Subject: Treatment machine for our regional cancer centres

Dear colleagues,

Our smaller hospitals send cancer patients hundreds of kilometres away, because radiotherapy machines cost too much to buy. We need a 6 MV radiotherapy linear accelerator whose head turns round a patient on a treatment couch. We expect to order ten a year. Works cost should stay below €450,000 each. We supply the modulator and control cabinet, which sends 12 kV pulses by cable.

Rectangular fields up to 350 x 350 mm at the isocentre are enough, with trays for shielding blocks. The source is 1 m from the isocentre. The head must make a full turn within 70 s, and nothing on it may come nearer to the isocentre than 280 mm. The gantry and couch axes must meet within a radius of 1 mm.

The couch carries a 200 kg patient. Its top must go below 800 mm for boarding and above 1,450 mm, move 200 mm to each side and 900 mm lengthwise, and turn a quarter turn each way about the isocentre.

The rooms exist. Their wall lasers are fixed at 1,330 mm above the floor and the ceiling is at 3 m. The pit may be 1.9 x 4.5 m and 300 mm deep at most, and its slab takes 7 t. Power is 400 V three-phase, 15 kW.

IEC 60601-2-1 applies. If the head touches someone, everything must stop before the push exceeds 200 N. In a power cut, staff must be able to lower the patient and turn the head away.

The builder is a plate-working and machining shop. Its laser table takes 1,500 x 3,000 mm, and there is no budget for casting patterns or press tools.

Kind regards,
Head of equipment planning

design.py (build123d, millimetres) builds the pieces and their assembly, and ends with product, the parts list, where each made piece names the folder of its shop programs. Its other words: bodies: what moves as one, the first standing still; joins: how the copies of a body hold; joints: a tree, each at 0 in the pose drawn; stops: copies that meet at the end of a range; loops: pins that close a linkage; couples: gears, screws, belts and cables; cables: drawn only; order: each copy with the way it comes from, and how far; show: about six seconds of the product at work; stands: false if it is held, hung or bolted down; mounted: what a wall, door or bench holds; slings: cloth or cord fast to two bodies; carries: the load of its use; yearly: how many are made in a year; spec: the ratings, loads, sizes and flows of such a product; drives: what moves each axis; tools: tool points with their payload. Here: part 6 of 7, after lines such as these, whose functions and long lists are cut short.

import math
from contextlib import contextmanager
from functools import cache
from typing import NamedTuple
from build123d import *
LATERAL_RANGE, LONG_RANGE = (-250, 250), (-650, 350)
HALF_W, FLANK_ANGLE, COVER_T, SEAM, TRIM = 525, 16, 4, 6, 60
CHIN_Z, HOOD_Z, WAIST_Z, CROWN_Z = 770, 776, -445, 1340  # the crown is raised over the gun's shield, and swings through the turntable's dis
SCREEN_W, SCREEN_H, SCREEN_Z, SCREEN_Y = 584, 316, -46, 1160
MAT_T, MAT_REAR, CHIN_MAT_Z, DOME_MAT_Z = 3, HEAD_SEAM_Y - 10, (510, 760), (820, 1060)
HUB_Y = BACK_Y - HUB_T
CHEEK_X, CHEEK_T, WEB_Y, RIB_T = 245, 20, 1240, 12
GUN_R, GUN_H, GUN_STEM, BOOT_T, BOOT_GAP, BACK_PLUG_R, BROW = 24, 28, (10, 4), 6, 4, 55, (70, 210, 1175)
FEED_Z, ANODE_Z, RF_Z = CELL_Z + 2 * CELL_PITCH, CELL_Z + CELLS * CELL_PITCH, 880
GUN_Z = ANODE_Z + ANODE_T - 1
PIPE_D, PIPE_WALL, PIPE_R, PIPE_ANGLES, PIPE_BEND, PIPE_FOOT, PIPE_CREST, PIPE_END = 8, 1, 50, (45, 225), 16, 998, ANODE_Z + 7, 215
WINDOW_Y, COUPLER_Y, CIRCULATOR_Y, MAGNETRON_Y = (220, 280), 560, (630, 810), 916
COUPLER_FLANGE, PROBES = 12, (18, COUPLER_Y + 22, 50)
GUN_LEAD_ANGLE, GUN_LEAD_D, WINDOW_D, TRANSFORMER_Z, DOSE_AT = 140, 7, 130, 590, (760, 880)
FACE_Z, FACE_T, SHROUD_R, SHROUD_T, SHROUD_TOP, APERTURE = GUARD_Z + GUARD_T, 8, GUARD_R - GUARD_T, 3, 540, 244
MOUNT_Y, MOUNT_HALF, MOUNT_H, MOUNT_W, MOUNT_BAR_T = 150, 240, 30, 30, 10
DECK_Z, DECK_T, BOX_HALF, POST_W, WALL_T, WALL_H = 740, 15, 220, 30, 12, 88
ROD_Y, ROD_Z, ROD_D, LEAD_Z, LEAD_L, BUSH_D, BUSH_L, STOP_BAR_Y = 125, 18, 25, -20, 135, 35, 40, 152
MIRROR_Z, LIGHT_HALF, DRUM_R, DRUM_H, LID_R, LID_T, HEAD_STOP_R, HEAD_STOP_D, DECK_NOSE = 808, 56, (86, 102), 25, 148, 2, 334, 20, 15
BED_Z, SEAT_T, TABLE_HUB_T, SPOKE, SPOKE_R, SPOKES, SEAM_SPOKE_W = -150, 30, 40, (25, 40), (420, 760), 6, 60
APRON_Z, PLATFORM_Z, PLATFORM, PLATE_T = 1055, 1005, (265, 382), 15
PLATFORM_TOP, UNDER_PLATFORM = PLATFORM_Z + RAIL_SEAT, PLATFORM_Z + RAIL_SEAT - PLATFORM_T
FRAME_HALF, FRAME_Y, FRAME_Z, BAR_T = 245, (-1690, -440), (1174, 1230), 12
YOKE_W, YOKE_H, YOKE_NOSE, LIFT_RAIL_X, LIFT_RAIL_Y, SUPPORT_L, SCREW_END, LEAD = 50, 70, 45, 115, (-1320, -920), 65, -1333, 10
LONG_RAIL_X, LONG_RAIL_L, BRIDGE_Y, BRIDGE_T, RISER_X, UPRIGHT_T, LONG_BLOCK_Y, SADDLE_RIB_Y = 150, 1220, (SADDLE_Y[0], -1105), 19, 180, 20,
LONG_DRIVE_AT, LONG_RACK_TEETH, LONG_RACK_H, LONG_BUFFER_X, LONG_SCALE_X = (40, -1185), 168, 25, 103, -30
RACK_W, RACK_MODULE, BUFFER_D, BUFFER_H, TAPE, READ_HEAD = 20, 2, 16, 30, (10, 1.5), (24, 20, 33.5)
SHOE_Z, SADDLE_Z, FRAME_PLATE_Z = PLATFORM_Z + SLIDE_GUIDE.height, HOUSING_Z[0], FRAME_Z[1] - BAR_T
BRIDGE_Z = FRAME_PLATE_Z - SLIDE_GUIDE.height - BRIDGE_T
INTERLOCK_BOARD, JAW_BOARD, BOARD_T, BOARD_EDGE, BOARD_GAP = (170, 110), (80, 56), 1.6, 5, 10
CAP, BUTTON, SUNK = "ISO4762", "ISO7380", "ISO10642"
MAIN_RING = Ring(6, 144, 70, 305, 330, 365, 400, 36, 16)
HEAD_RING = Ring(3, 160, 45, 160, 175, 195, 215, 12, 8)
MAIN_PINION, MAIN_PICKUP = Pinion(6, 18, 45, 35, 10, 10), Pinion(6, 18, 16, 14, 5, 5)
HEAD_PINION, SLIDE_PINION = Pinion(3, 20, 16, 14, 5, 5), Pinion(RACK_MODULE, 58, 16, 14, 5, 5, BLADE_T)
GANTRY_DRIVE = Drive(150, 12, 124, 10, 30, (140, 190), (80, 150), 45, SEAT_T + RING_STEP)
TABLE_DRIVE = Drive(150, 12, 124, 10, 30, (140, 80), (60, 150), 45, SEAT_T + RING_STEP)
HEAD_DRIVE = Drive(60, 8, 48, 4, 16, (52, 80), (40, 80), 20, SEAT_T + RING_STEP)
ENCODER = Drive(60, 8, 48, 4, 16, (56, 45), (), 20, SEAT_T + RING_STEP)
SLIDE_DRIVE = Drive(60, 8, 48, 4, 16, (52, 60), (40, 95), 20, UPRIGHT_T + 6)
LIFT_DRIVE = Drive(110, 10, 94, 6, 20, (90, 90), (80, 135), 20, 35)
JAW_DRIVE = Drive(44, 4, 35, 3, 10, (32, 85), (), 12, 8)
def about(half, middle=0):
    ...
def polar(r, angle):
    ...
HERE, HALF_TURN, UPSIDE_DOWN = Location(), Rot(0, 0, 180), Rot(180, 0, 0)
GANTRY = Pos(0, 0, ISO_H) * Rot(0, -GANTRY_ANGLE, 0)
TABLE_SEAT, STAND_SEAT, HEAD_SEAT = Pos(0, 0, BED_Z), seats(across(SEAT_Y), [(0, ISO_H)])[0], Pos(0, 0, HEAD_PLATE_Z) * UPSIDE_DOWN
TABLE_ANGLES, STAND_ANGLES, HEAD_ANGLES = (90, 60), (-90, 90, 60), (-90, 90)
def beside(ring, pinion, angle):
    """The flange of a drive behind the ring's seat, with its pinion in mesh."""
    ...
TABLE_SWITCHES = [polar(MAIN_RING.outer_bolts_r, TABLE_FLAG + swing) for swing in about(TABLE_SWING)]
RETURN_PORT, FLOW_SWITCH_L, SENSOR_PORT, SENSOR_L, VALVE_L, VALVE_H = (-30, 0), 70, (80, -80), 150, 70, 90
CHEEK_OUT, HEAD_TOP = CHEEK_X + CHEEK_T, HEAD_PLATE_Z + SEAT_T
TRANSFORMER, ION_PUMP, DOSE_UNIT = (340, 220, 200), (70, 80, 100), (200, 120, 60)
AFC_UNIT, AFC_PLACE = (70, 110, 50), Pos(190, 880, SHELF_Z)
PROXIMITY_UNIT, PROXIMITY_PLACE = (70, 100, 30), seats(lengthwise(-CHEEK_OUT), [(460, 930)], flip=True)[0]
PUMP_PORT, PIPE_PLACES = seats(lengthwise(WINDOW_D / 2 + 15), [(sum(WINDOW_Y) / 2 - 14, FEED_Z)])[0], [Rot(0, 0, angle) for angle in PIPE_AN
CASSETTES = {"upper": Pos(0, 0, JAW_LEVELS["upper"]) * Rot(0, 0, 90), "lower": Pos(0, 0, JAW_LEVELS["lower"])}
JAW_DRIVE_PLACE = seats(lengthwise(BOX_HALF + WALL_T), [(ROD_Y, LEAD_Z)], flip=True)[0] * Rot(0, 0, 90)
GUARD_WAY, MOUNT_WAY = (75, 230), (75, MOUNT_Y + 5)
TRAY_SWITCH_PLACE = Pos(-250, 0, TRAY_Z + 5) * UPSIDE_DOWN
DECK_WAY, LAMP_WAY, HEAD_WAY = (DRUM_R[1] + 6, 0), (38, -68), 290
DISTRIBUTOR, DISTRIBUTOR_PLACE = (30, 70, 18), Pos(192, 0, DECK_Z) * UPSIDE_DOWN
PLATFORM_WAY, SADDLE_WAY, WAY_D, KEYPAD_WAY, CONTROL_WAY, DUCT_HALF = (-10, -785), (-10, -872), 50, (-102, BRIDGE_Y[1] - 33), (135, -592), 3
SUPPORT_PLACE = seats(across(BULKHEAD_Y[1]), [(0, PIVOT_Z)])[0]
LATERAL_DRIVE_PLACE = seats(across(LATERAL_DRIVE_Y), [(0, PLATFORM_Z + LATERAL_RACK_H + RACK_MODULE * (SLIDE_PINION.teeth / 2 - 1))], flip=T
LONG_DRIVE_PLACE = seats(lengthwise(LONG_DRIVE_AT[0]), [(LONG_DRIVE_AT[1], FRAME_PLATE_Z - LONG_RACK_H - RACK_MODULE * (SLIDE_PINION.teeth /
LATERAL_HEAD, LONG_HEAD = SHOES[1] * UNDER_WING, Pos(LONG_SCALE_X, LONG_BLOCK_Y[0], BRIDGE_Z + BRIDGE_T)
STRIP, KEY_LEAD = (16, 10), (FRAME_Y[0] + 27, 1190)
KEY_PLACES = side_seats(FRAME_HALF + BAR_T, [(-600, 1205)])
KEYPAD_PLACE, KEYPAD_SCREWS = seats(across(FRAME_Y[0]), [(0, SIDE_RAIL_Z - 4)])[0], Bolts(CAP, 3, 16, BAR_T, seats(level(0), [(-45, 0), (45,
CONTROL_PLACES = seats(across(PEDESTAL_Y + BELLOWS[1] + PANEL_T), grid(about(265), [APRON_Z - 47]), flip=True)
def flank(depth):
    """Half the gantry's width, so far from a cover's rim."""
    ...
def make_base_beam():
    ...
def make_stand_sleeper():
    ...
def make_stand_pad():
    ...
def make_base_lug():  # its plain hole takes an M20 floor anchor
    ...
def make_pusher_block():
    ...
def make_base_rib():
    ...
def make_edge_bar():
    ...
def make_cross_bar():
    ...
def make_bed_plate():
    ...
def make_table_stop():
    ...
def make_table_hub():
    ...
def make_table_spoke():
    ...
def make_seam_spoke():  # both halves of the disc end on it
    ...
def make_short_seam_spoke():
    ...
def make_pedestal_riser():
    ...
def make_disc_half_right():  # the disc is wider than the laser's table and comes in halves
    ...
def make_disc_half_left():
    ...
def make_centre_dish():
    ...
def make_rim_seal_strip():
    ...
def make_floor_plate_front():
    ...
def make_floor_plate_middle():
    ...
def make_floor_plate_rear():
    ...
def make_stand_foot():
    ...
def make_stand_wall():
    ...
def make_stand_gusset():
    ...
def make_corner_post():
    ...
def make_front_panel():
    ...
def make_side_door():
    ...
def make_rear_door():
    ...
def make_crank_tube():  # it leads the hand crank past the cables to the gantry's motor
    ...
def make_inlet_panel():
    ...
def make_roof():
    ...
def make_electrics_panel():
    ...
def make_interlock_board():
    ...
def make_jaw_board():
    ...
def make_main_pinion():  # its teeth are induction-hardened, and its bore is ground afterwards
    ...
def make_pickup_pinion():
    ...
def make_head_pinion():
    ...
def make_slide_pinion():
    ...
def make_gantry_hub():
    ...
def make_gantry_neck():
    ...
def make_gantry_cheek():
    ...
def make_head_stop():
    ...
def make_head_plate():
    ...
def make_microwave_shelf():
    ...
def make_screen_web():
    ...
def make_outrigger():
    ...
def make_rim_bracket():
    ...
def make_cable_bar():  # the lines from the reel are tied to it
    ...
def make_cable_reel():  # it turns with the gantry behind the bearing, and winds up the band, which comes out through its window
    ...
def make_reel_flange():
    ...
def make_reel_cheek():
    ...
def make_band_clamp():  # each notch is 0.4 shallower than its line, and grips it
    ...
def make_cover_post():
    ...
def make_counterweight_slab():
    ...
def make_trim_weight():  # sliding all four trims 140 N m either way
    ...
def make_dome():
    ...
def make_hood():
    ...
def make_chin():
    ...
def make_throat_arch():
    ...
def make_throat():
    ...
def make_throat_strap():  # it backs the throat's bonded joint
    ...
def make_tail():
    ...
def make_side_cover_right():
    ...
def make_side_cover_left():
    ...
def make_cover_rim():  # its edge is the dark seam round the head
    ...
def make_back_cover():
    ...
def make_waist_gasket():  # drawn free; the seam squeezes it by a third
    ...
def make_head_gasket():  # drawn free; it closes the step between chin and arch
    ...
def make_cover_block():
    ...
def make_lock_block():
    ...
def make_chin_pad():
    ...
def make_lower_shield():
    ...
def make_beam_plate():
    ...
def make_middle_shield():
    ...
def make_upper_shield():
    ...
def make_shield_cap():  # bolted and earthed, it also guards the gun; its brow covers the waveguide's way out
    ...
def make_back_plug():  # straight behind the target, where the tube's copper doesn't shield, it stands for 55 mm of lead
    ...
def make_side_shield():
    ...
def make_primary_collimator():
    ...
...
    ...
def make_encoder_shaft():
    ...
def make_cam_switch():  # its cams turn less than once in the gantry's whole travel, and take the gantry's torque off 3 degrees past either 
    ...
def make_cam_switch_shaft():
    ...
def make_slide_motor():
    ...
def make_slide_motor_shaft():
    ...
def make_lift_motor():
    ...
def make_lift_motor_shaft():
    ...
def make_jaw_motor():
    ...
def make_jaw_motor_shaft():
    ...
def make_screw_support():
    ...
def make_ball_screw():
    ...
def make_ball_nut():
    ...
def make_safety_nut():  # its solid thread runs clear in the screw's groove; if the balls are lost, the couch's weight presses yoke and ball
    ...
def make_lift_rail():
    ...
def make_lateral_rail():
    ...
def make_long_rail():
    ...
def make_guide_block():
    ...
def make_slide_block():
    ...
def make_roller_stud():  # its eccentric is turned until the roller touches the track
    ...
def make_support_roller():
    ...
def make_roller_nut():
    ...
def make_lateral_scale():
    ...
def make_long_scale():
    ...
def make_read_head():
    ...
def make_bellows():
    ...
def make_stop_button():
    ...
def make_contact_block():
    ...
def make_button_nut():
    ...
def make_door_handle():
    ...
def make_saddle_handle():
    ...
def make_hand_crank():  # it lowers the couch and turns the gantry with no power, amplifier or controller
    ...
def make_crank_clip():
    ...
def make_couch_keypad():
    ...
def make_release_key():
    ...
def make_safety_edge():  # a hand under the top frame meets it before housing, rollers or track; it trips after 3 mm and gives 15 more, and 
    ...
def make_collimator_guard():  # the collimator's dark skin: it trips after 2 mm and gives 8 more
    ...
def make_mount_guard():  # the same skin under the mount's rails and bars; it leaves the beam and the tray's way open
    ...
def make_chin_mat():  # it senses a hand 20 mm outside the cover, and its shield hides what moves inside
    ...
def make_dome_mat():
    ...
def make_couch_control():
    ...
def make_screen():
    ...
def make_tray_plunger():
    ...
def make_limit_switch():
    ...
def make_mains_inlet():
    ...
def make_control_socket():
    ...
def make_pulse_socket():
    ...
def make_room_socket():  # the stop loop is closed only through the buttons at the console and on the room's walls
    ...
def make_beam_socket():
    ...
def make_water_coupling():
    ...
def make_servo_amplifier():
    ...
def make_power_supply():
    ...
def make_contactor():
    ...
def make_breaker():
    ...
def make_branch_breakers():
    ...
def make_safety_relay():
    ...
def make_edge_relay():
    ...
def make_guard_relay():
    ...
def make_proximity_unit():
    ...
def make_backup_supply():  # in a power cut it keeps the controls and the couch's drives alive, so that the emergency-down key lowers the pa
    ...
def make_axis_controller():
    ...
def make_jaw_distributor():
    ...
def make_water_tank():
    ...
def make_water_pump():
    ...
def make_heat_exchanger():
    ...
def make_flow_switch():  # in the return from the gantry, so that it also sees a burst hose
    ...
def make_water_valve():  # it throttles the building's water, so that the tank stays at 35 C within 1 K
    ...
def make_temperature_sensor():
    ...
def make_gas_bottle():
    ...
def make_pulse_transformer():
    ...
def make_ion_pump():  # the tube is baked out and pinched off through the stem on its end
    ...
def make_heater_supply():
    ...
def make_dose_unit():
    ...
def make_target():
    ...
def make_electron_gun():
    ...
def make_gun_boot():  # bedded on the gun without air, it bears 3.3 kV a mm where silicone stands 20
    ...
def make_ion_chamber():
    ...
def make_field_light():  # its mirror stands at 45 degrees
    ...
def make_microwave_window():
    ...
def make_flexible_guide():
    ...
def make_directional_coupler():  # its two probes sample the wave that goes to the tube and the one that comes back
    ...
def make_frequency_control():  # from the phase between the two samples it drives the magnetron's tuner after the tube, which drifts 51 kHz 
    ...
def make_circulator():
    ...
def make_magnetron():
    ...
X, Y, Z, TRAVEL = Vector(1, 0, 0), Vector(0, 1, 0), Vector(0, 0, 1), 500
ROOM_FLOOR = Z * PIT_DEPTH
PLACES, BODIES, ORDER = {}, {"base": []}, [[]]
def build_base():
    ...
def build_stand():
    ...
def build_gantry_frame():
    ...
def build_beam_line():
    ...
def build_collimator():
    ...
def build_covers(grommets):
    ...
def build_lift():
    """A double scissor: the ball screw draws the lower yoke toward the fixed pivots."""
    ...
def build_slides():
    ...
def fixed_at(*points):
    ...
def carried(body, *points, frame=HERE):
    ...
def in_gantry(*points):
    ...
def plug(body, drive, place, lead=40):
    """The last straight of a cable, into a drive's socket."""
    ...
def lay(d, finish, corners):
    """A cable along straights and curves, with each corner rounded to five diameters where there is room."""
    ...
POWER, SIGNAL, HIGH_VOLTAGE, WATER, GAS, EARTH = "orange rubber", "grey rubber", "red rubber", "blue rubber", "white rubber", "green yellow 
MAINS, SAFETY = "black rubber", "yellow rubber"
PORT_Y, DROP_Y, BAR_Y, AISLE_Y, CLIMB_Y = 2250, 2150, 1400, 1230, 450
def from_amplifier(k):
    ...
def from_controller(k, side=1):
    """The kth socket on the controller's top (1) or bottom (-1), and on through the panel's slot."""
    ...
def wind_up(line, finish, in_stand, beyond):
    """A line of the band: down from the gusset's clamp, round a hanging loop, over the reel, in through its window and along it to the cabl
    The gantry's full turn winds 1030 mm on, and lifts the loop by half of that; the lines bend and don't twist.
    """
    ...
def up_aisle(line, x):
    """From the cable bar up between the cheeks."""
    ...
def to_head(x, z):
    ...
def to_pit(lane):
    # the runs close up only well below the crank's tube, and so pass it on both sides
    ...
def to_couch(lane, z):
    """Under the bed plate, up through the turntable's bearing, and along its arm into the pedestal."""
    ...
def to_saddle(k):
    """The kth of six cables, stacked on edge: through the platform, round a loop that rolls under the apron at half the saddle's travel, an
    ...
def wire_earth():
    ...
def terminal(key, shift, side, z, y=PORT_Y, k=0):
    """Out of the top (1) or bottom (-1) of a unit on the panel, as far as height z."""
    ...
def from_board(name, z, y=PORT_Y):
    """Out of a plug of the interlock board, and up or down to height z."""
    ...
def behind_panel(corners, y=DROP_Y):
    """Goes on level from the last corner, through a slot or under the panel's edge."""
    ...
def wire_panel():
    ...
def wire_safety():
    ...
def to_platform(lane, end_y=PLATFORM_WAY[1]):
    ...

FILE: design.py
def to_control(lane, shift, end):
    """Up through the platform's front edge to the right-hand couch control."""
    x, y = CONTROL_WAY[0] + shift, CONTROL_WAY[1]
    return to_platform(lane) + carried("lift", (x, y, UNDER_PLATFORM - 50), (x, y, PLATFORM_Z + 22), (end.X - 50, end.Y - 40, PLATFORM_Z + 22), end - Y * 34, end)

def wire_stand_and_couch():
    ring_place = lambda seat, angle: seat * beside(MAIN_RING, MAIN_PINION, angle)
    lay(9, POWER, from_amplifier(0) + fixed_at((150, 2100, 1000), (150, 2062, 844)) + plug("base", GANTRY_DRIVE, ring_place(STAND_SEAT, STAND_ANGLES[0]))[1:])
    lay(5, SIGNAL, from_controller(0) + plug("base", ENCODER, ring_place(STAND_SEAT, STAND_ANGLES[1]), 90))
    lay(9, POWER, from_amplifier(1) + to_pit(-45) + plug("base", TABLE_DRIVE, ring_place(TABLE_SEAT, TABLE_ANGLES[0]), 130))
    lay(5, SIGNAL, from_controller(5, -1) + to_pit(40) + fixed_at((130, 640, -213)) + plug("base", ENCODER, ring_place(TABLE_SEAT, TABLE_ANGLES[1])))
    for k, (point, lane) in enumerate(zip(TABLE_SWITCHES, (55, -60))):
        lay(4, SIGNAL, from_controller(6 + k, -1) + to_pit(lane) + fixed_at((5.5 * lane, 640, -250), (5.5 * lane, point[1], -250), (*point, -250), (*point, BED_Z - 48)))
    lay(8, POWER, from_amplifier(2) + to_couch(-18, 195) + plug("turntable", LIFT_DRIVE, SUPPORT_PLACE * Pos(0, 0, -SUPPORT_L)))
    # the slides' motors have flat cables, 4 x 12
    lay(4, POWER, from_amplifier(3) + to_platform(-2) + to_saddle(3) + carried("lateral", (-72, -900, 1130), (-72, -1000, 1106)) + plug("lateral", SLIDE_DRIVE, LATERAL_DRIVE_PLACE))
    lay(4, POWER, from_amplifier(4) + to_platform(6) + to_saddle(0) + carried("lateral", (-120, -900, 1125), (-120, -1040, 1125)) + plug("lateral", SLIDE_DRIVE, LONG_DRIVE_PLACE, 30))
    # the keypad's cable rolls in a flat loop under the top frame
    (x, y), under_top, back = KEYPAD_WAY, FRAME_PLATE_Z - 12, LONG_SCALE_X - 28
    bend = y - LONG_RANGE[0] / 2 + 25
    lay(4, SIGNAL, from_controller(3, -1) + to_platform(14) + to_saddle(1)
        + carried("lateral", (x - 5, -920, 1155), (x - 5, y, 1155), (x - 5, y, under_top), (x - 5, bend, under_top))
        + carried("longitudinal", (back, bend, under_top), (back, FRAME_Y[0] + 90, under_top)) + carried("longitudinal", (0, 0, -40), (0, 0, 0), frame=KEYPAD_PLACE))
    for side, key in zip((1, -1), (place.position for place in KEY_PLACES)):
        channel = side * (FRAME_HALF - STRIP[0] / 2)
        lay(2, SIGNAL, carried("longitudinal", KEYPAD_PLACE.position + X * 3 * side, (3 * side, *KEY_LEAD), (channel, *KEY_LEAD), (channel, key.Y, key.Z), key))
    lay(4, SIGNAL, from_controller(2, -1) + to_platform(2) + to_saddle(2) + carried("lateral", (x + 5, -920, 1155), (x + 5, y, 1155), (x + 5, y, BRIDGE_Z + BRIDGE_T + 12))
        + carried("lateral", (-55, 0, 12), (-READ_HEAD[0] / 2, 0, 12), frame=LONG_HEAD))
    (x, y), head = PLATFORM_WAY, LATERAL_HEAD.position - (0, READ_HEAD[0] / 2, 6)
    bend, lane = LATERAL_RANGE[1] / 2 + 40, y + 14
    lay(4, SIGNAL, from_controller(0, -1) + to_platform(-6) + carried("lift", (x, lane, UNDER_PLATFORM - 60), (x, lane, PLATFORM_Z + 7), (bend, lane, PLATFORM_Z + 7))
        + carried("lateral", (bend, lane, head.Z), (0, lane, head.Z), head))
    left, right = (place.position for place in CONTROL_PLACES)
    lay(4, SIGNAL, from_controller(4, -1) + to_control(19, 4, right + X * 2))
    lay(4, SIGNAL, carried("lift", right - X * 2, right + (-2, -28, 0), left + (0, -28, 2), left + Z * 2))


def wire_gantry():
    head = lambda angle: GANTRY * HEAD_SEAT * beside(HEAD_RING, HEAD_PINION, angle)
    outside = CHEEK_OUT + 30
    wind_up("collimator", POWER, from_amplifier(5), up_aisle("collimator", 90) + to_head(90, 978) + plug("gantry", HEAD_DRIVE, head(HEAD_ANGLES[0]), 58))
    wind_up("encoder", SIGNAL, from_controller(1), up_aisle("encoder", -205) + to_head(-205, 1010) + in_gantry((-205, -270, 1010)) + plug("gantry", ENCODER, head(HEAD_ANGLES[1]), 120))
    wind_up("screen", SIGNAL, from_controller(3), in_gantry((120, 1320, SCREEN_Z), (120, WEB_Y, SCREEN_Z)))
    wind_up("dose", SIGNAL, from_controller(4), up_aisle("dose", 200) + in_gantry((200, AISLE_Y, 570), (outside, AISLE_Y, 570), (outside, 1100, RF_Z), (outside, DOSE_AT[0] + DOSE_UNIT[0] / 2, RF_Z)))
    wind_up("dose stop", SAFETY, behind_panel(from_board("dose", 1212)),
            up_aisle("dose stop", 215) + in_gantry((215, AISLE_Y, 550), (outside + 15, AISLE_Y, 550), (outside + 15, 1100, RF_Z - 20), (outside + 15, DOSE_AT[0] + DOSE_UNIT[0] / 2, RF_Z - 20)))
    to_heater = lambda x, z: in_gantry((x, AISLE_Y, z), (x, 1100, RF_Z), (x, DOSE_AT[0] + DOSE_UNIT[0] / 2, RF_Z))
    wind_up("heater", MAINS, behind_panel(terminal("branches", 20, 1, 1225)), up_aisle("heater", -220) + in_gantry((-220, AISLE_Y, 550)) + to_heater(-outside - 15, 550))
    lay(9, MAINS, in_gantry((-140, HUB_Y - TRANSFORMER[2], 600), (-140, AISLE_Y + 20, 600)) + to_heater(-outside, 600))
    afc_top, afc_rear = AFC_PLACE.position + Z * AFC_UNIT[2], AFC_PLACE.position + (0, AFC_UNIT[1] / 2, 35)
    wind_up("tuner", SIGNAL, from_controller(5), up_aisle("tuner", 165) + in_gantry((165, AISLE_Y, afc_rear.Z), afc_rear + (15, 220, 0), afc_rear + X * 15))
    lay(5, SIGNAL, in_gantry(afc_rear - X * 10, afc_rear + (-10, 120, 0), (afc_rear.X - 10, afc_rear.Y + 120, RF_Z), (150, afc_rear.Y + 120, RF_Z)))
    for x in about(PROBES[0]):
        probe = Vector(x, PROBES[1], RF_Z + PROBES[2])
        lay(5, MAINS, in_gantry(probe, probe + Z * 40, afc_top + (x, -30, 130), afc_top + (x, -30, 0)))
    front = DOSE_AT[0] - DOSE_UNIT[0] / 2
    for z in (858, 870):
        lay(4, SIGNAL, in_gantry((outside, front, z + 25), (outside, 570, z + 25), (150, 570, z + 25), (50, CLIMB_Y, z), (50, 62, z)))
    ion_pump = (PUMP_PORT * Pos(ION_PUMP[0] / 2, 0, 90)).position
    lay(4, SIGNAL, in_gantry((outside, front, 870), (outside, 545, 870), (ion_pump.X, 545, 870), ion_pump + Y * 60, ion_pump))
    face, gun_z = HUB_Y - TRANSFORMER[2], GUN_Z + GUN_H / 2
    lay(12, HIGH_VOLTAGE, in_gantry((0, face, 640), (0, AISLE_Y, 640), (0, AISLE_Y, RF_Z), (0, MAGNETRON_Y + 240, RF_Z)))
    lay(GUN_LEAD_D, HIGH_VOLTAGE, in_gantry((-100, face, 640), (-100, AISLE_Y, 640)) + to_head(-100, FEED_Z)
        + in_gantry(*((*polar(r, GUN_LEAD_ANGLE), z) for r, z in ((250, FEED_Z), (78, FEED_Z), (78, gun_z), (GUN_R, gun_z)))))
    wind_up("gas", GAS, fixed_at((20, 1850, 500), (20, 1850, 600), (-200, 2100, 760), (-200, 2100, 1200)), up_aisle("gas", -175) + in_gantry((-175, AISLE_Y, 830), (-175, 720, 830), (-70, 720, 830)))
    # cooling water: tank, pump, tube and target, circulator's loads, magnetron, heat exchanger, tank; the tube comes first, so that it gets the tank's temperature
    lay(14, WATER, fixed_at((-90, 2000, 90), (60, 2000, 90), (100, 1880, 90), (158, 1880, 90)))
    wind_up("return", WATER, fixed_at((210, 2140, 330 + FLOW_SWITCH_L), (210, 2140, 600), (200, 2120, 1250)), up_aisle("return", 130) + in_gantry((130, AISLE_Y, 850), (130, MAGNETRON_Y + 200, 850)))
    lay(10, WATER, in_gantry((130, MAGNETRON_Y + 80, RF_Z), (130, sum(CIRCULATOR_Y) / 2 + 35, RF_Z)))
    to_pipe = lambda k: in_gantry(*((*polar(r, PIPE_ANGLES[k]), FEED_Z) for r in (PIPE_END + 30, PIPE_END)))
    lay(10, WATER, in_gantry((-130, sum(CIRCULATOR_Y) / 2 - 35, RF_Z), (-130, 500, RF_Z), (-225, 330, 1060), (-255, 0, FEED_Z), (-255, -175, FEED_Z)) + to_pipe(1))
    wind_up("feed", WATER, fixed_at((282, 1880, 90), (360, 1880, 90), (360, 2070, 700), (250, 2070, 1150)),
            up_aisle("feed", 62) + to_head(62, 1000) + in_gantry((215, 380, 1030), (255, 300, FEED_Z), (255, 175, FEED_Z)) + to_pipe(0))
    lay(12, WATER, fixed_at((180, 2140, 280), (100, 2140, 280), (0, 2000, 380), (-90, 2000, 380)))
    # The jaws' flat cable, 4 x 22 with 2 x 2.5 and 23 x 0.14 mm2, lies on edge in a spiral of 2.8 m like a clock spring: 3.9 turns on the drum, 2.9 in the bearing's bore.
    # A distributor splits it to the four boards, the tray's switch and the guards.
    in_collimator = lambda *points, frame=HERE: carried("collimator", *points, frame=GANTRY * frame)
    top, reach = BOX_HALF + WALL_T + BOARD_GAP + BOARD_T, BOX_HALF + 55
    sides = [CASSETTES["lower"], CASSETTES["upper"], CASSETTES["lower"] * HALF_TURN, CASSETTES["upper"] * HALF_TURN]
    (inlet, outlet), under = about(DISTRIBUTOR[0] / 2, DISTRIBUTOR_PLACE.position.X), DECK_Z - 9
    spiral_z, start, end = DECK_Z + DECK_T + DRUM_H / 2, -1260, 0
    spiral = [(*polar(DECK_WAY[0] + (LID_R + 2 - DECK_WAY[0]) * (angle - end) / (start - end), angle), spiral_z) for angle in range(start, end, 30)]
    coil = in_collimator(*spiral, (*DECK_WAY, spiral_z), (*DECK_WAY, under), (inlet, 0, under))
    way_down = in_gantry((-50, 126, 845), (*polar(136, 116), 792), (*polar(154, 130), 792), (*polar(154, 142), spiral_z))
    wind_up("jaws", SIGNAL, from_controller(2), up_aisle("jaws", -50) + to_head(-50, 845) + way_down + coil)
    lay(4, SIGNAL, in_collimator((outlet, -30, under), (242, -30, under), (242, -242, under), (242, -242, 600), (150, -240, 560), (-100, -240, 480)) + in_collimator((0, 0, -95), (0, 0, -50), frame=TRAY_SWITCH_PLACE))
    for x, y, finish in ((LAMP_WAY[0] + 2, 8, "red rubber"), (LAMP_WAY[0] - 2, 15.5, "black rubber")):
        lay(2, finish, in_collimator((top, y, 21), (reach - 8, y, 21), frame=sides[0])
            + in_collimator((reach - 8, y, DECK_Z - 24), (inlet - 5, y, DECK_Z - 24), (inlet - 20, y - 5, under - 4), (x, LAMP_WAY[1], under - 4), (x, LAMP_WAY[1], MIRROR_Z), (x, y - 115, MIRROR_Z), (24, y - 115, MIRROR_Z)))
    tails = [[(reach, -17)], [(250, 20), (250, 250)], [(258, 0), (258, 258), (-258, 258)], [(250, -25), (250, -250)]]
    for side, tail in zip(sides, tails):
        lay(4, SIGNAL, in_collimator(*((x, y, under) for x, y in [(outlet, tail[0][1]), *tail])) + in_collimator((reach, -17, 21), (top, -17, 21), frame=side))
        lay(4, SIGNAL, in_collimator((top, 8, LEAD_Z), (reach + 26, 8, LEAD_Z), frame=side) + plug("collimator", JAW_DRIVE, GANTRY * side * JAW_DRIVE_PLACE)[1:])


def wire_guards():
    lay(5, SAFETY, terminal("guard", -5, 1, 1435, PORT_Y + 30) + terminal("safety", 20, 1, 1435, PORT_Y + 30)[::-1])
    lay(4, SIGNAL, terminal("guard", 5, 1, 1435, PORT_Y + 18) + terminal("controller", -85, 1, 1435, PORT_Y + 18)[::-1])
    # two cores leave the jaws' flat cable at its plug; from the distributor they run through the collimator's guard to the 8k2 in the mount's
    socket = from_controller(2)[0][1] - Y * 10
    lay(4, SAFETY, terminal("guard", 5, 1, 1435, socket.Y) + fixed_at(socket + Z * 30, socket))
    outlet, under, back, (x, y) = DISTRIBUTOR_PLACE.position.X + DISTRIBUTOR[0] / 2, DECK_Z - 9, FACE_Z + 50, GUARD_WAY
    lay(3, SAFETY, carried("collimator", (outlet, 30, under), (240, 30, under), (240, 70, under), (240, 70, back), (x + 2, y, back), (x + 2, y, FACE_Z), frame=GANTRY))
    lay(3, SAFETY, carried("collimator", (x - 2, y, FACE_Z), (x - 2, y, back), (*MOUNT_WAY, back), (*MOUNT_WAY, FACE_Z - MOUNT_H), frame=GANTRY))
    unit, outside = PROXIMITY_PLACE.position, -CHEEK_OUT - 75
    top, rear = unit - X * PROXIMITY_UNIT[2], unit + (-PROXIMITY_UNIT[2] / 2, PROXIMITY_UNIT[0] / 2, 0)
    wind_up("guard", SAFETY, behind_panel(terminal("guard", 0, -1, 1228)), up_aisle("guard", -190)
            + in_gantry((-190, AISLE_Y, 510), (outside, AISLE_Y, 510), (outside, 1100, RF_Z), (outside, 630, RF_Z), rear + Y * 50, rear))
    # each mat's lead is plugged in, with slack to draw its cover off by 150
    on_mat = lambda depth, y, z: Vector((COVER_T + MAT_T) / math.cos(math.radians(FLANK_ANGLE)) - flank(depth), y, z)
    chin, dome = on_mat(20, 340, CHIN_Z - 20), on_mat(110, unit.Y + 15, HOOD_Z + 110)
    lay(4, SAFETY, in_gantry(chin, (outside, chin.Y, chin.Z), (outside, 400, chin.Z), (outside, 400, unit.Z), (outside, unit.Y - 15, unit.Z), top - Y * 15))
    lay(4, SAFETY, in_gantry(dome, dome + X * 50, (-420, dome.Y, 800), (outside, dome.Y, 800), (outside, dome.Y, unit.Z), top + Y * 15))


build_base()
build_stand()
BACK_GROMMETS = build_gantry_frame()
build_beam_line()
build_collimator()
build_covers(BACK_GROMMETS)
build_lift()
build_slides()
wire_panel()
wire_safety()
wire_stand_and_couch()
wire_gantry()
wire_guards()
wire_earth()

WATER_PORTS = [ROOM_FLOOR + (GANTRY * place * Pos(PIPE_END - 3, 0, FEED_Z)).position for place in PIPE_PLACES]
STEEL, SHEET, C45, STAINLESS, BRONZE = "mild steel S235", "steel DC01", "steel C45", "stainless steel 304", "phosphor bronze"
S355, ALLOY, ALU, SOFT_ALU = "structural steel S355", "alloy steel 42CrMo4", "aluminium 6061-T6", "aluminium 5052-H32"
OFHC = "copper OFHC"  # all copper that is furnace-brazed into the sealed tube is oxygen-free
WHITE, GLOSS, GREY, BLACK = "#e6e4e0 paint", "#ecebe8 paint", "#c4c2bf paint", "#1c1c1c paint"
PRIMED, SHIELD, MOTOR = "#6f7780 paint", "#c9a227 paint", "#26282b paint"
MAIN_RING_NAME = "sealed slewing ring bearing 876 x 610 x 76, outside teeth module 6 x 144"
HEAD_RING_NAME = "crossed-roller slewing ring bearing 486 x 320 x 51, outside teeth module 3 x 160"
GANTRY_MOTOR = "servo gearmotor 230 V 750 W, planetary reducer 375:1, with brake, hand-wind socket with brake release, and encoder"
TABLE_MOTOR = "servo gearmotor 230 V 400 W, worm reducer 375:1, with brake and encoder"
HEAD_MOTOR = "servo gearmotor 230 V 60 W, planetary reducer 375:1, with brake and encoder"
SLIDE_MOTOR = "servo gearmotor 230 V 100 W, planetary reducer 100:1, with release clutch, brake and encoder"
LIFT_MOTOR = "servo gearmotor 230 V 750 W, planetary reducer 50:1, with brake, hand-wind socket with brake release, and absolute encoder"
JAW_MOTOR = "DC servo motor 24 V 25 W with gearhead 36:1, with M10 spindle, motor encoder and multi-turn absolute encoder"
ENCODER_NAME = "multi-turn absolute encoder 24 V with bearing flange"
CAM_SWITCH = "geared rotary limit switch 10:1 with bearing flange, two positive-opening NC contacts 24 V 2 A"
BALL_SCREW = "ball screw 32 x 10, static rating 120 kN, with flanged nut, safety nut and thrust bearing unit"
ROLLER = "stud-type track roller bearing 52 x 24, eccentric, M20 x 1.5"
STOP_BUTTON = "short-body emergency stop button 22 mm, two NC contacts 24 V 2 A"
SHIELD_CAP = "shielding cap 376 x 228 of antimonial lead, with steel bolt sleeves and a cast-in plug of tungsten alloy 18 g/cm3"


def made(folder, material, finish):
    return {"folder": folder, "material": material, "finish": finish}


def bought(name, finish, grams, threads=(), material="steel"):
    return {"bought": name, "finish": finish, "material": material, "grams": grams, "threads": threads}


if __name__ == "__main__":
    assembly = Compound(children=[
        *[place * make_base_beam() for place in PLACES["Base beam"]],  # Base beam
        *[place * make_stand_sleeper() for place in PLACES["Stand sleeper"]],  # Stand sleeper
        *[place * make_stand_pad() for place in PLACES["Stand pad"]],  # Stand pad
        *[place * make_base_lug() for place in PLACES["Base lug"]],  # Base lug
        *[place * make_pusher_block() for place in PLACES["Pusher block"]],  # Pusher block
        *[place * make_base_rib() for place in PLACES["Base rib"]],  # Base rib
        *[place * make_edge_bar() for place in PLACES["Edge bar"]],  # Edge bar
        *[place * make_cross_bar() for place in PLACES["Cross bar"]],  # Cross bar
        *[place * make_bed_plate() for place in PLACES["Bed plate"]],  # Bed plate
        *[place * make_table_stop() for place in PLACES["Table stop"]],  # Table stop
        *[place * make_table_hub() for place in PLACES["Table hub"]],  # Table hub
        *[place * make_table_spoke() for place in PLACES["Table spoke"]],  # Table spoke
        *[place * make_seam_spoke() for place in PLACES["Seam spoke"]],  # Seam spoke
        *[place * make_short_seam_spoke() for place in PLACES["Short seam spoke"]],  # Short seam spoke
        *[place * make_pedestal_riser() for place in PLACES["Pedestal riser"]],  # Pedestal riser
        *[place * make_disc_half_right() for place in PLACES["Disc half right"]],  # Disc half right
        *[place * make_disc_half_left() for place in PLACES["Disc half left"]],  # Disc half left
        *[place * make_centre_dish() for place in PLACES["Centre dish"]],  # Centre dish
        *[place * make_rim_seal_strip() for place in PLACES["Rim seal strip"]],  # Rim seal strip
        *[place * make_floor_plate_front() for place in PLACES["Floor plate front"]],  # Floor plate front
        *[place * make_floor_plate_middle() for place in PLACES["Floor plate middle"]],  # Floor plate middle
        *[place * make_floor_plate_rear() for place in PLACES["Floor plate rear"]],  # Floor plate rear
        *[place * make_stand_foot() for place in PLACES["Stand foot"]],  # Stand foot
        *[place * make_stand_wall() for place in PLACES["Stand wall"]],  # Stand wall
        *[place * make_stand_gusset() for place in PLACES["Stand gusset"]],  # Stand gusset
        *[place * make_corner_post() for place in PLACES["Corner post"]],  # Corner post
        *[place * make_front_panel() for place in PLACES["Front panel"]],  # Front panel
        *[place * make_side_door() for place in PLACES["Side door"]],  # Side door
        *[place * make_rear_door() for place in PLACES["Rear door"]],  # Rear door
        *[place * make_crank_tube() for place in PLACES["Crank tube"]],  # Crank tube
        *[place * make_inlet_panel() for place in PLACES["Inlet panel"]],  # Inlet panel
        *[place * make_roof() for place in PLACES["Roof"]],  # Roof
        *[place * make_electrics_panel() for place in PLACES["Electrics panel"]],  # Electrics panel
        *[place * make_interlock_board() for place in PLACES["Interlock board"]],  # Interlock board
        *[place * make_jaw_board() for place in PLACES["Jaw board"]],  # Jaw board
        *[place * make_main_pinion() for place in PLACES["Main pinion"]],  # Main pinion
        *[place * make_pickup_pinion() for place in PLACES["Pickup pinion"]],  # Pickup pinion
        *[place * make_head_pinion() for place in PLACES["Head pinion"]],  # Head pinion
        *[place * make_slide_pinion() for place in PLACES["Slide pinion"]],  # Slide pinion
        *[place * make_gantry_hub() for place in PLACES["Gantry hub"]],  # Gantry hub
        *[place * make_gantry_neck() for place in PLACES["Gantry neck"]],  # Gantry neck
        *[place * make_gantry_cheek() for place in PLACES["Gantry cheek"]],  # Gantry cheek
        *[place * make_head_plate() for place in PLACES["Head plate"]],  # Head plate
        *[place * make_head_stop() for place in PLACES["Head stop"]],  # Head stop
        *[place * make_microwave_shelf() for place in PLACES["Microwave shelf"]],  # Microwave shelf
        *[place * make_screen_web() for place in PLACES["Screen web"]],  # Screen web
        *[place * make_outrigger() for place in PLACES["Outrigger"]],  # Outrigger
        *[place * make_rim_bracket() for place in PLACES["Rim bracket"]],  # Rim bracket
        *[place * make_cable_bar() for place in PLACES["Cable bar"]],  # Cable bar
        *[place * make_cable_reel() for place in PLACES["Cable reel"]],  # Cable reel
        *[place * make_reel_flange() for place in PLACES["Reel flange"]],  # Reel flange
        *[place * make_reel_cheek() for place in PLACES["Reel cheek"]],  # Reel cheek
        *[place * make_band_clamp() for place in PLACES["Band clamp"]],  # Band clamp
        *[place * make_cover_post() for place in PLACES["Cover post"]],  # Cover post
        *[place * make_counterweight_slab() for place in PLACES["Counterweight slab"]],  # Counterweight slab
        *[place * make_trim_weight() for place in PLACES["Trim weight"]],  # Trim weight
        *[place * make_dome() for place in PLACES["Dome"]],  # Dome
        *[place * make_hood() for place in PLACES["Hood"]],  # Hood
        *[place * make_chin() for place in PLACES["Chin"]],  # Chin
        *[place * make_throat_arch() for place in PLACES["Throat arch"]],  # Throat arch
        *[place * make_throat() for place in PLACES["Throat"]],  # Throat
        *[place * make_throat_strap() for place in PLACES["Throat strap"]],  # Throat strap
        *[place * make_tail() for place in PLACES["Tail"]],  # Tail
        *[place * make_side_cover_right() for place in PLACES["Side cover right"]],  # Side cover right
        *[place * make_side_cover_left() for place in PLACES["Side cover left"]],  # Side cover left
        *[place * make_cover_rim() for place in PLACES["Cover rim"]],  # Cover rim
        *[place * make_back_cover() for place in PLACES["Back cover"]],  # Back cover
        *[place * make_waist_gasket() for place in PLACES["Waist gasket"]],  # Waist gasket
        *[place * make_head_gasket() for place in PLACES["Head gasket"]],  # Head gasket
        *[place * make_cover_block() for place in PLACES["Cover block"]],  # Cover block
        *[place * make_lock_block() for place in PLACES["Lock block"]],  # Lock block
        *[place * make_chin_pad() for place in PLACES["Chin pad"]],  # Chin pad
        *[place * make_lower_shield() for place in PLACES["Lower shield"]],  # Lower shield
        *[place * make_beam_plate() for place in PLACES["Beam plate"]],  # Beam plate
        *[place * make_middle_shield() for place in PLACES["Middle shield"]],  # Middle shield
        *[place * make_upper_shield() for place in PLACES["Upper shield"]],  # Upper shield
        *[place * make_shield_cap() for place in PLACES["Shield cap"]],  # Shield cap
        *[place * make_back_plug() for place in PLACES["Back plug"]],  # Back plug
        *[place * make_side_shield() for place in PLACES["Side shield"]],  # Side shield
        *[place * make_primary_collimator() for place in PLACES["Primary collimator"]],  # Primary collimator
        *[place * make_flattening_cone() for place in PLACES["Flattening cone"]],  # Flattening cone
        *[place * make_target_block() for place in PLACES["Target block"]],  # Target block
        *[place * make_target_cell() for place in PLACES["Target cell"]],  # Target cell
        *[place * make_tube_cell() for place in PLACES["Tube cell"]],  # Tube cell
        *[place * make_feed_cell() for place in PLACES["Feed cell"]],  # Feed cell
        *[place * make_upper_feed_cell() for place in PLACES["Upper feed cell"]],  # Upper feed cell
        *[place * make_anode_cell() for place in PLACES["Anode cell"]],  # Anode cell
        *[place * make_cooling_pipe() for place in PLACES["Cooling pipe"]],  # Cooling pipe
        *[place * make_water_plug() for place in PLACES["Water plug"]],  # Water plug
        *[place * make_drift_tube() for place in PLACES["Drift tube"]],  # Drift tube
        *[place * make_side_cavity() for place in PLACES["Side cavity"]],  # Side cavity
        *[place * make_tuning_post() for place in PLACES["Tuning post"]],  # Tuning post
        *[place * make_anode_plate() for place in PLACES["Anode plate"]],  # Anode plate
        *[place * make_waveguide() for place in PLACES["Waveguide"]],  # Waveguide
        *[place * make_magnetron_guide() for place in PLACES["Magnetron guide"]],  # Magnetron guide
        *[place * make_guide_collar() for place in PLACES["Guide collar"]],  # Guide collar

        *[place * make_guide_flange() for place in PLACES["Guide flange"]],  # Guide flange
        *[place * make_collimator_deck() for place in PLACES["Collimator deck"]],  # Collimator deck
        *[place * make_cable_drum() for place in PLACES["Cable drum"]],  # Cable drum
        *[place * make_drum_lid() for place in PLACES["Drum lid"]],  # Drum lid
        *[place * make_collimator_post() for place in PLACES["Collimator post"]],  # Collimator post
        *[place * make_jaw_wall() for place in PLACES["Jaw wall"]],  # Jaw wall
        *[place * make_jaw_rod() for place in PLACES["Jaw rod"]],  # Jaw rod
        *[place * make_jaw() for place in PLACES["Jaw"]],  # Jaw
        *[place * make_jaw_nut() for place in PLACES["Jaw nut"]],  # Jaw nut
        *[place * make_upper_stop_bar() for place in PLACES["Upper stop bar"]],  # Upper stop bar
        *[place * make_lower_stop_bar() for place in PLACES["Lower stop bar"]],  # Lower stop bar
        *[place * make_collimator_face() for place in PLACES["Collimator face"]],  # Collimator face
        *[place * make_collimator_shroud() for place in PLACES["Collimator shroud"]],  # Collimator shroud
        *[place * make_crosshair_window() for place in PLACES["Crosshair window"]],  # Crosshair window
        *[place * make_accessory_rail() for place in PLACES["Accessory rail"]],  # Accessory rail
        *[place * make_accessory_bar() for place in PLACES["Accessory bar"]],  # Accessory bar
        *[place * make_pedestal_plate() for place in PLACES["Pedestal plate"]],  # Pedestal plate
        *[place * make_pivot_lug() for place in PLACES["Pivot lug"]],  # Pivot lug
        *[place * make_platform_lug() for place in PLACES["Platform lug"]],  # Platform lug
        *[place * make_pivot_pin() for place in PLACES["Pivot pin"]],  # Pivot pin
        *[place * make_pin_keeper() for place in PLACES["Pin keeper"]],  # Pin keeper
        *[place * make_pivot_cap() for place in PLACES["Pivot cap"]],  # Pivot cap
        *[place * make_thrust_bulkhead() for place in PLACES["Thrust bulkhead"]],  # Thrust bulkhead
        *[place * make_thrust_rib() for place in PLACES["Thrust rib"]],  # Thrust rib
        *[place * make_rest_post() for place in PLACES["Rest post"]],  # Rest post
        *[place * make_scissor_arm() for place in PLACES["Scissor arm"]],  # Scissor arm
        *[place * make_arm_bush() for place in PLACES["Arm bush"]],  # Arm bush
        *[place * make_tie_bar() for place in PLACES["Tie bar"]],  # Tie bar
        *[place * make_drive_yoke() for place in PLACES["Drive yoke"]],  # Drive yoke
        *[place * make_top_yoke() for place in PLACES["Top yoke"]],  # Top yoke
        *[place * make_lift_platform() for place in PLACES["Lift platform"]],  # Lift platform
        *[place * make_lower_bellows_frame() for place in PLACES["Lower bellows frame"]],  # Lower bellows frame
        *[place * make_upper_bellows_frame() for place in PLACES["Upper bellows frame"]],  # Upper bellows frame
        *[place * make_plinth_half() for place in PLACES["Plinth half"]],  # Plinth half
        *[place * make_far_plinth_half() for place in PLACES["Far plinth half"]],  # Far plinth half
        *[place * make_apron() for place in PLACES["Apron"]],  # Apron
        *[place * make_lateral_rack() for place in PLACES["Lateral rack"]],  # Lateral rack
        *[place * make_long_rack() for place in PLACES["Long rack"]],  # Long rack
        *[place * make_saddle_shoe() for place in PLACES["Saddle shoe"]],  # Saddle shoe
        *[place * make_cable_duct() for place in PLACES["Cable duct"]],  # Cable duct
        *[place * make_saddle() for place in PLACES["Saddle"]],  # Saddle
        *[place * make_saddle_rib() for place in PLACES["Saddle rib"]],  # Saddle rib
        *[place * make_long_bracket() for place in PLACES["Long bracket"]],  # Long bracket
        *[place * make_lateral_bracket() for place in PLACES["Lateral bracket"]],  # Lateral bracket
        *[place * make_saddle_upright() for place in PLACES["Saddle upright"]],  # Saddle upright
        *[place * make_saddle_bridge() for place in PLACES["Saddle bridge"]],  # Saddle bridge
        *[place * make_saddle_housing() for place in PLACES["Saddle housing"]],  # Saddle housing
        *[place * make_housing_side_right() for place in PLACES["Housing side right"]],  # Housing side right
        *[place * make_housing_side_left() for place in PLACES["Housing side left"]],  # Housing side left
        *[place * make_housing_end() for place in PLACES["Housing end"]],  # Housing end
        *[place * make_frame_plate() for place in PLACES["Frame plate"]],  # Frame plate
        *[place * make_frame_track() for place in PLACES["Frame track"]],  # Frame track
        *[place * make_frame_side() for place in PLACES["Frame side"]],  # Frame side
        *[place * make_frame_strip() for place in PLACES["Frame strip"]],  # Frame strip
        *[place * make_frame_end() for place in PLACES["Frame end"]],  # Frame end
        *[place * make_side_rail() for place in PLACES["Side rail"]],  # Side rail
        *[place * make_rail_standoff() for place in PLACES["Rail standoff"]],  # Rail standoff
        *[place * make_couch_top() for place in PLACES["Couch top"]],  # Couch top
        *[place * make_limit_flag() for place in PLACES["Limit flag"]],  # Limit flag
        *[place * make_tie_rod() for place in PLACES["Tie rod"]],  # Tie rod
        *[place * make_dowel() for place in PLACES["Dowel"]],  # Dowel
        *[place * make_tie_nut() for place in PLACES["Tie nut"]],  # Tie nut
        *[place * make_jam_nut() for place in PLACES["Jam nut"]],  # Jam nut
        *[place * make_end_washer_10() for place in PLACES["End washer 10"]],  # End washer 10
        *[place * make_end_washer_5() for place in PLACES["End washer 5"]],  # End washer 5
        *[place * make_board_spacer() for place in PLACES["Board spacer"]],  # Board spacer
        *[place * make_apron_spacer() for place in PLACES["Apron spacer"]],  # Apron spacer
        *[place * make_housing_spacer() for place in PLACES["Housing spacer"]],  # Housing spacer
        *[place * make_ball_stud() for place in PLACES["Ball stud"]],  # Ball stud
        *[place * make_stud_grommet() for place in PLACES["Stud grommet"]],  # Stud grommet
        *[place * make_buffer() for place in PLACES["Buffer"]],  # Buffer
        *[place * make_cable_grommet() for place in PLACES["Cable grommet"]],  # Cable grommet
        *[place * make_earth_terminal() for place in PLACES["Earth terminal"]],  # Earth terminal
        *[place * make_jaw_bush() for place in PLACES["Jaw bush"]],  # Jaw bush
        *[place * make_main_ring_inner() for place in PLACES["Main ring inner"]],  # Main ring inner
        *[place * make_main_ring_outer() for place in PLACES["Main ring outer"]],  # Main ring outer
        *[place * make_head_ring_inner() for place in PLACES["Head ring inner"]],  # Head ring inner
        *[place * make_head_ring_outer() for place in PLACES["Head ring outer"]],  # Head ring outer
        *[place * make_gantry_motor() for place in PLACES["Gantry motor"]],  # Gantry motor
        *[place * make_gantry_motor_shaft() for place in PLACES["Gantry motor shaft"]],  # Gantry motor shaft
        *[place * make_table_motor() for place in PLACES["Table motor"]],  # Table motor
        *[place * make_table_motor_shaft() for place in PLACES["Table motor shaft"]],  # Table motor shaft
        *[place * make_head_motor() for place in PLACES["Head motor"]],  # Head motor
        *[place * make_head_motor_shaft() for place in PLACES["Head motor shaft"]],  # Head motor shaft
        *[place * make_encoder() for place in PLACES["Encoder"]],  # Encoder
        *[place * make_encoder_shaft() for place in PLACES["Encoder shaft"]],  # Encoder shaft
        *[place * make_cam_switch() for place in PLACES["Cam switch"]],  # Cam switch
        *[place * make_cam_switch_shaft() for place in PLACES["Cam switch shaft"]],  # Cam switch shaft
        *[place * make_slide_motor() for place in PLACES["Slide motor"]],  # Slide motor
        *[place * make_slide_motor_shaft() for place in PLACES["Slide motor shaft"]],  # Slide motor shaft
        *[place * make_lift_motor() for place in PLACES["Lift motor"]],  # Lift motor
        *[place * make_lift_motor_shaft() for place in PLACES["Lift motor shaft"]],  # Lift motor shaft
        *[place * make_jaw_motor() for place in PLACES["Jaw motor"]],  # Jaw motor
        *[place * make_jaw_motor_shaft() for place in PLACES["Jaw motor shaft"]],  # Jaw motor shaft
        *[place * make_screw_support() for place in PLACES["Screw support"]],  # Screw support
        *[place * make_ball_screw() for place in PLACES["Ball screw"]],  # Ball screw
        *[place * make_ball_nut() for place in PLACES["Ball nut"]],  # Ball nut
        *[place * make_safety_nut() for place in PLACES["Safety nut"]],  # Safety nut
        *[place * make_lift_rail() for place in PLACES["Lift rail"]],  # Lift rail
        *[place * make_lateral_rail() for place in PLACES["Lateral rail"]],  # Lateral rail
        *[place * make_long_rail() for place in PLACES["Long rail"]],  # Long rail
        *[place * make_guide_block() for place in PLACES["Guide block"]],  # Guide block
        *[place * make_slide_block() for place in PLACES["Slide block"]],  # Slide block
        *[place * make_roller_stud() for place in PLACES["Roller stud"]],  # Roller stud
        *[place * make_support_roller() for place in PLACES["Support roller"]],  # Support roller
        *[place * make_roller_nut() for place in PLACES["Roller nut"]],  # Roller nut
        *[place * make_lateral_scale() for place in PLACES["Lateral scale"]],  # Lateral scale
        *[place * make_long_scale() for place in PLACES["Long scale"]],  # Long scale
        *[place * make_read_head() for place in PLACES["Read head"]],  # Read head
        *[place * make_bellows() for place in PLACES["Bellows"]],  # Bellows
        *[place * make_stop_button() for place in PLACES["Stop button"]],  # Stop button
        *[place * make_contact_block() for place in PLACES["Contact block"]],  # Contact block
        *[place * make_button_nut() for place in PLACES["Button nut"]],  # Button nut
        *[place * make_door_handle() for place in PLACES["Door handle"]],  # Door handle
        *[place * make_saddle_handle() for place in PLACES["Saddle handle"]],  # Saddle handle
        *[place * make_hand_crank() for place in PLACES["Hand crank"]],  # Hand crank
        *[place * make_crank_clip() for place in PLACES["Crank clip"]],  # Crank clip
        *[place * make_couch_keypad() for place in PLACES["Couch keypad"]],  # Couch keypad
        *[place * make_release_key() for place in PLACES["Release key"]],  # Release key
        *[place * make_safety_edge() for place in PLACES["Safety edge"]],  # Safety edge
        *[place * make_collimator_guard() for place in PLACES["Collimator guard"]],  # Collimator guard
        *[place * make_mount_guard() for place in PLACES["Mount guard"]],  # Mount guard
        *[place * make_chin_mat() for place in PLACES["Chin mat"]],  # Chin mat
        *[place * make_dome_mat() for place in PLACES["Dome mat"]],  # Dome mat
        *[place * make_couch_control() for place in PLACES["Couch control"]],  # Couch control
        *[place * make_screen() for place in PLACES["Screen"]],  # Screen
        *[place * make_tray_plunger() for place in PLACES["Tray plunger"]],  # Tray plunger
        *[place * make_limit_switch() for place in PLACES["Limit switch"]],  # Limit switch
        *[place * make_mains_inlet() for place in PLACES["Mains inlet"]],  # Mains inlet
        *[place * make_control_socket() for place in PLACES["Control socket"]],  # Control socket
        *[place * make_pulse_socket() for place in PLACES["Pulse socket"]],  # Pulse socket
        *[place * make_room_socket() for place in PLACES["Room socket"]],  # Room socket
        *[place * make_beam_socket() for place in PLACES["Beam socket"]],  # Beam socket
        *[place * make_water_coupling() for place in PLACES["Water coupling"]],  # Water coupling
        *[place * make_servo_amplifier() for place in PLACES["Servo amplifier"]],  # Servo amplifier
        *[place * make_power_supply() for place in PLACES["Power supply"]],  # Power supply
        *[place * make_contactor() for place in PLACES["Contactor"]],  # Contactor
        *[place * make_breaker() for place in PLACES["Breaker"]],  # Breaker
        *[place * make_branch_breakers() for place in PLACES["Branch breakers"]],  # Branch breakers
        *[place * make_safety_relay() for place in PLACES["Safety relay"]],  # Safety relay
        *[place * make_edge_relay() for place in PLACES["Edge relay"]],  # Edge relay
        *[place * make_guard_relay() for place in PLACES["Guard relay"]],  # Guard relay
        *[place * make_proximity_unit() for place in PLACES["Proximity unit"]],  # Proximity unit
        *[place * make_backup_supply() for place in PLACES["Backup supply"]],  # Backup supply
        *[place * make_axis_controller() for place in PLACES["Axis controller"]],  # Axis controller
        *[place * make_jaw_distributor() for place in PLACES["Jaw distributor"]],  # Jaw distributor
        *[place * make_water_tank() for place in PLACES["Water tank"]],  # Water tank
        *[place * make_water_pump() for place in PLACES["Water pump"]],  # Water pump
        *[place * make_heat_exchanger() for place in PLACES["Heat exchanger"]],  # Heat exchanger
        *[place * make_flow_switch() for place in PLACES["Flow switch"]],  # Flow switch
        *[place * make_water_valve() for place in PLACES["Water valve"]],  # Water valve
        *[place * make_temperature_sensor() for place in PLACES["Temperature sensor"]],  # Temperature sensor
        *[place * make_gas_bottle() for place in PLACES["Gas bottle"]],  # Gas bottle
        *[place * make_pulse_transformer() for place in PLACES["Pulse transformer"]],  # Pulse transformer
        *[place * make_ion_pump() for place in PLACES["Ion pump"]],  # Ion pump
        *[place * make_heater_supply() for place in PLACES["Heater supply"]],  # Heater supply
        *[place * make_dose_unit() for place in PLACES["Dose unit"]],  # Dose unit
        *[place * make_target() for place in PLACES["Target"]],  # Target
        *[place * make_electron_gun() for place in PLACES["Electron gun"]],  # Electron gun
        *[place * make_gun_boot() for place in PLACES["Gun boot"]],  # Gun boot
        *[place * make_ion_chamber() for place in PLACES["Ion chamber"]],  # Ion chamber
        *[place * make_field_light() for place in PLACES["Field light"]],  # Field light
        *[place * make_microwave_window() for place in PLACES["Microwave window"]],  # Microwave window
        *[place * make_flexible_guide() for place in PLACES["Flexible guide"]],  # Flexible guide
        *[place * make_directional_coupler() for place in PLACES["Directional coupler"]],  # Directional coupler
        *[place * make_frequency_control() for place in PLACES["Frequency control"]],  # Frequency control
        *[place * make_circulator() for place in PLACES["Circulator"]],  # Circulator
        *[place * make_magnetron() for place in PLACES["Magnetron"]],  # Magnetron
        *[place * make_screw(BUTTON, 4, 8) for place in PLACES["Button screw M4x8"]],  # Button screw M4x8
        *[place * make_screw(BUTTON, 4, 10) for place in PLACES["Button screw M4x10"]],  # Button screw M4x10
        *[place * make_screw(BUTTON, 4, 20) for place in PLACES["Button screw M4x20"]],  # Button screw M4x20
        *[place * make_screw(BUTTON, 5, 8) for place in PLACES["Button screw M5x8"]],  # Button screw M5x8
        *[place * make_screw(BUTTON, 5, 12) for place in PLACES["Button screw M5x12"]],  # Button screw M5x12
        *[place * make_screw(BUTTON, 5, 20) for place in PLACES["Button screw M5x20"]],  # Button screw M5x20
        *[place * make_screw(BUTTON, 5, 25) for place in PLACES["Button screw M5x25"]],  # Button screw M5x25
        *[place * make_screw(CAP, 3, 6) for place in PLACES["Cap screw M3x6"]],  # Cap screw M3x6
        *[place * make_screw(CAP, 3, 10) for place in PLACES["Cap screw M3x10"]],  # Cap screw M3x10
        *[place * make_screw(CAP, 3, 16) for place in PLACES["Cap screw M3x16"]],  # Cap screw M3x16
        *[place * make_screw(CAP, 4, 8) for place in PLACES["Cap screw M4x8"]],  # Cap screw M4x8
        *[place * make_screw(CAP, 4, 10) for place in PLACES["Cap screw M4x10"]],  # Cap screw M4x10
        *[place * make_screw(CAP, 4, 12) for place in PLACES["Cap screw M4x12"]],  # Cap screw M4x12
        *[place * make_screw(CAP, 4, 16) for place in PLACES["Cap screw M4x16"]],  # Cap screw M4x16
        *[place * make_screw(CAP, 4, 20) for place in PLACES["Cap screw M4x20"]],  # Cap screw M4x20
        *[place * make_screw(CAP, 4, 35) for place in PLACES["Cap screw M4x35"]],  # Cap screw M4x35
        *[place * make_screw(CAP, 4, 45) for place in PLACES["Cap screw M4x45"]],  # Cap screw M4x45
        *[place * make_screw(CAP, 5, 12) for place in PLACES["Cap screw M5x12"]],  # Cap screw M5x12
        *[place * make_screw(CAP, 5, 16) for place in PLACES["Cap screw M5x16"]],  # Cap screw M5x16
        *[place * make_screw(CAP, 5, 20) for place in PLACES["Cap screw M5x20"]],  # Cap screw M5x20
        *[place * make_screw(CAP, 5, 25) for place in PLACES["Cap screw M5x25"]],  # Cap screw M5x25
        *[place * make_screw(CAP, 5, 30) for place in PLACES["Cap screw M5x30"]],  # Cap screw M5x30
        *[place * make_screw(CAP, 5, 40) for place in PLACES["Cap screw M5x40"]],  # Cap screw M5x40
        *[place * make_screw(CAP, 6, 8) for place in PLACES["Cap screw M6x8"]],  # Cap screw M6x8
        *[place * make_screw(CAP, 6, 12) for place in PLACES["Cap screw M6x12"]],  # Cap screw M6x12
        *[place * make_screw(CAP, 6, 16) for place in PLACES["Cap screw M6x16"]],  # Cap screw M6x16
        *[place * make_screw(CAP, 6, 20) for place in PLACES["Cap screw M6x20"]],  # Cap screw M6x20
        *[place * make_screw(CAP, 6, 25) for place in PLACES["Cap screw M6x25"]],  # Cap screw M6x25
        *[place * make_screw(CAP, 6, 35) for place in PLACES["Cap screw M6x35"]],  # Cap screw M6x35
        *[place * make_screw(CAP, 8, 16) for place in PLACES["Cap screw M8x16"]],  # Cap screw M8x16
        *[place * make_screw(CAP, 8, 20) for place in PLACES["Cap screw M8x20"]],  # Cap screw M8x20
        *[place * make_screw(CAP, 8, 25) for place in PLACES["Cap screw M8x25"]],  # Cap screw M8x25
        *[place * make_screw(CAP, 8, 35) for place in PLACES["Cap screw M8x35"]],  # Cap screw M8x35
        *[place * make_screw(CAP, 8, 50) for place in PLACES["Cap screw M8x50"]],  # Cap screw M8x50
        *[place * make_screw(CAP, 10, 20) for place in PLACES["Cap screw M10x20"]],  # Cap screw M10x20
        *[place * make_screw(CAP, 10, 25) for place in PLACES["Cap screw M10x25"]],  # Cap screw M10x25
        *[place * make_screw(CAP, 10, 30) for place in PLACES["Cap screw M10x30"]],  # Cap screw M10x30
        *[place * make_screw(CAP, 10, 40) for place in PLACES["Cap screw M10x40"]],  # Cap screw M10x40
        *[place * make_screw(CAP, 12, 40) for place in PLACES["Cap screw M12x40"]],  # Cap screw M12x40
        *[place * make_screw(CAP, 16, 40) for place in PLACES["Cap screw M16x40"]],  # Cap screw M16x40
        *[place * make_screw(CAP, 16, 70) for place in PLACES["Cap screw M16x70"]],  # Cap screw M16x70
        *[place * make_screw(CAP, 16, 90) for place in PLACES["Cap screw M16x90"]],  # Cap screw M16x90
        *[place * make_screw(CAP, 16, 110) for place in PLACES["Cap screw M16x110"]],  # Cap screw M16x110
        *[place * make_screw(CAP, 16, 120) for place in PLACES["Cap screw M16x120"]],  # Cap screw M16x120
        *[place * make_screw(CAP, 16, 150) for place in PLACES["Cap screw M16x150"]],  # Cap screw M16x150
        *[place * make_screw(CAP, 16, 180) for place in PLACES["Cap screw M16x180"]],  # Cap screw M16x180
        *[place * make_screw(CAP, 16, 220) for place in PLACES["Cap screw M16x220"]],  # Cap screw M16x220
        *[place * make_screw(CAP, 20, 55) for place in PLACES["Cap screw M20x55"]],  # Cap screw M20x55
        *[place * make_screw(SUNK, 4, 12) for place in PLACES["Sunk screw M4x12"]],  # Sunk screw M4x12
        *[place * make_screw(SUNK, 5, 16) for place in PLACES["Sunk screw M5x16"]],  # Sunk screw M5x16
        *[place * make_screw(SUNK, 5, 20) for place in PLACES["Sunk screw M5x20"]],  # Sunk screw M5x20
        *[place * make_screw(SUNK, 6, 16) for place in PLACES["Sunk screw M6x16"]],  # Sunk screw M6x16
        *[place * make_screw(SUNK, 6, 40) for place in PLACES["Sunk screw M6x40"]],  # Sunk screw M6x40
        *[place * make_screw(SUNK, 8, 25) for place in PLACES["Sunk screw M8x25"]],  # Sunk screw M8x25
        *[place * make_screw(SUNK, 8, 30) for place in PLACES["Sunk screw M8x30"]],  # Sunk screw M8x30
        *[place * make_screw(SUNK, 10, 40) for place in PLACES["Sunk screw M10x40"]],  # Sunk screw M10x40
    ])

product = {
    "name": "6 MV radiotherapy linear accelerator with treatment couch",
    "yearly": 10,
    "pieces": {
        "Base beam": made("base_beam", STEEL, PRIMED),
        "Stand sleeper": made("stand_sleeper", STEEL, PRIMED),
        "Stand pad": made("stand_pad", STEEL, PRIMED),
        "Base lug": made("base_lug", STEEL, PRIMED),
        "Pusher block": made("pusher_block", STEEL, PRIMED),
        "Base rib": made("base_rib", STEEL, PRIMED),
        "Edge bar": made("edge_bar", STEEL, PRIMED),
        "Cross bar": made("cross_bar", STEEL, PRIMED),
        "Bed plate": made("bed_plate", STEEL, PRIMED),
        "Table stop": made("table_stop", STEEL, PRIMED),
        "Table hub": made("table_hub", STEEL, PRIMED),
        "Table spoke": made("table_spoke", STEEL, PRIMED),
        "Seam spoke": made("seam_spoke", STEEL, PRIMED),
        "Short seam spoke": made("short_seam_spoke", STEEL, PRIMED),
        "Pedestal riser": made("pedestal_riser", STEEL, BLACK),
        "Disc half right": made("disc_half_right", STEEL, GREY),
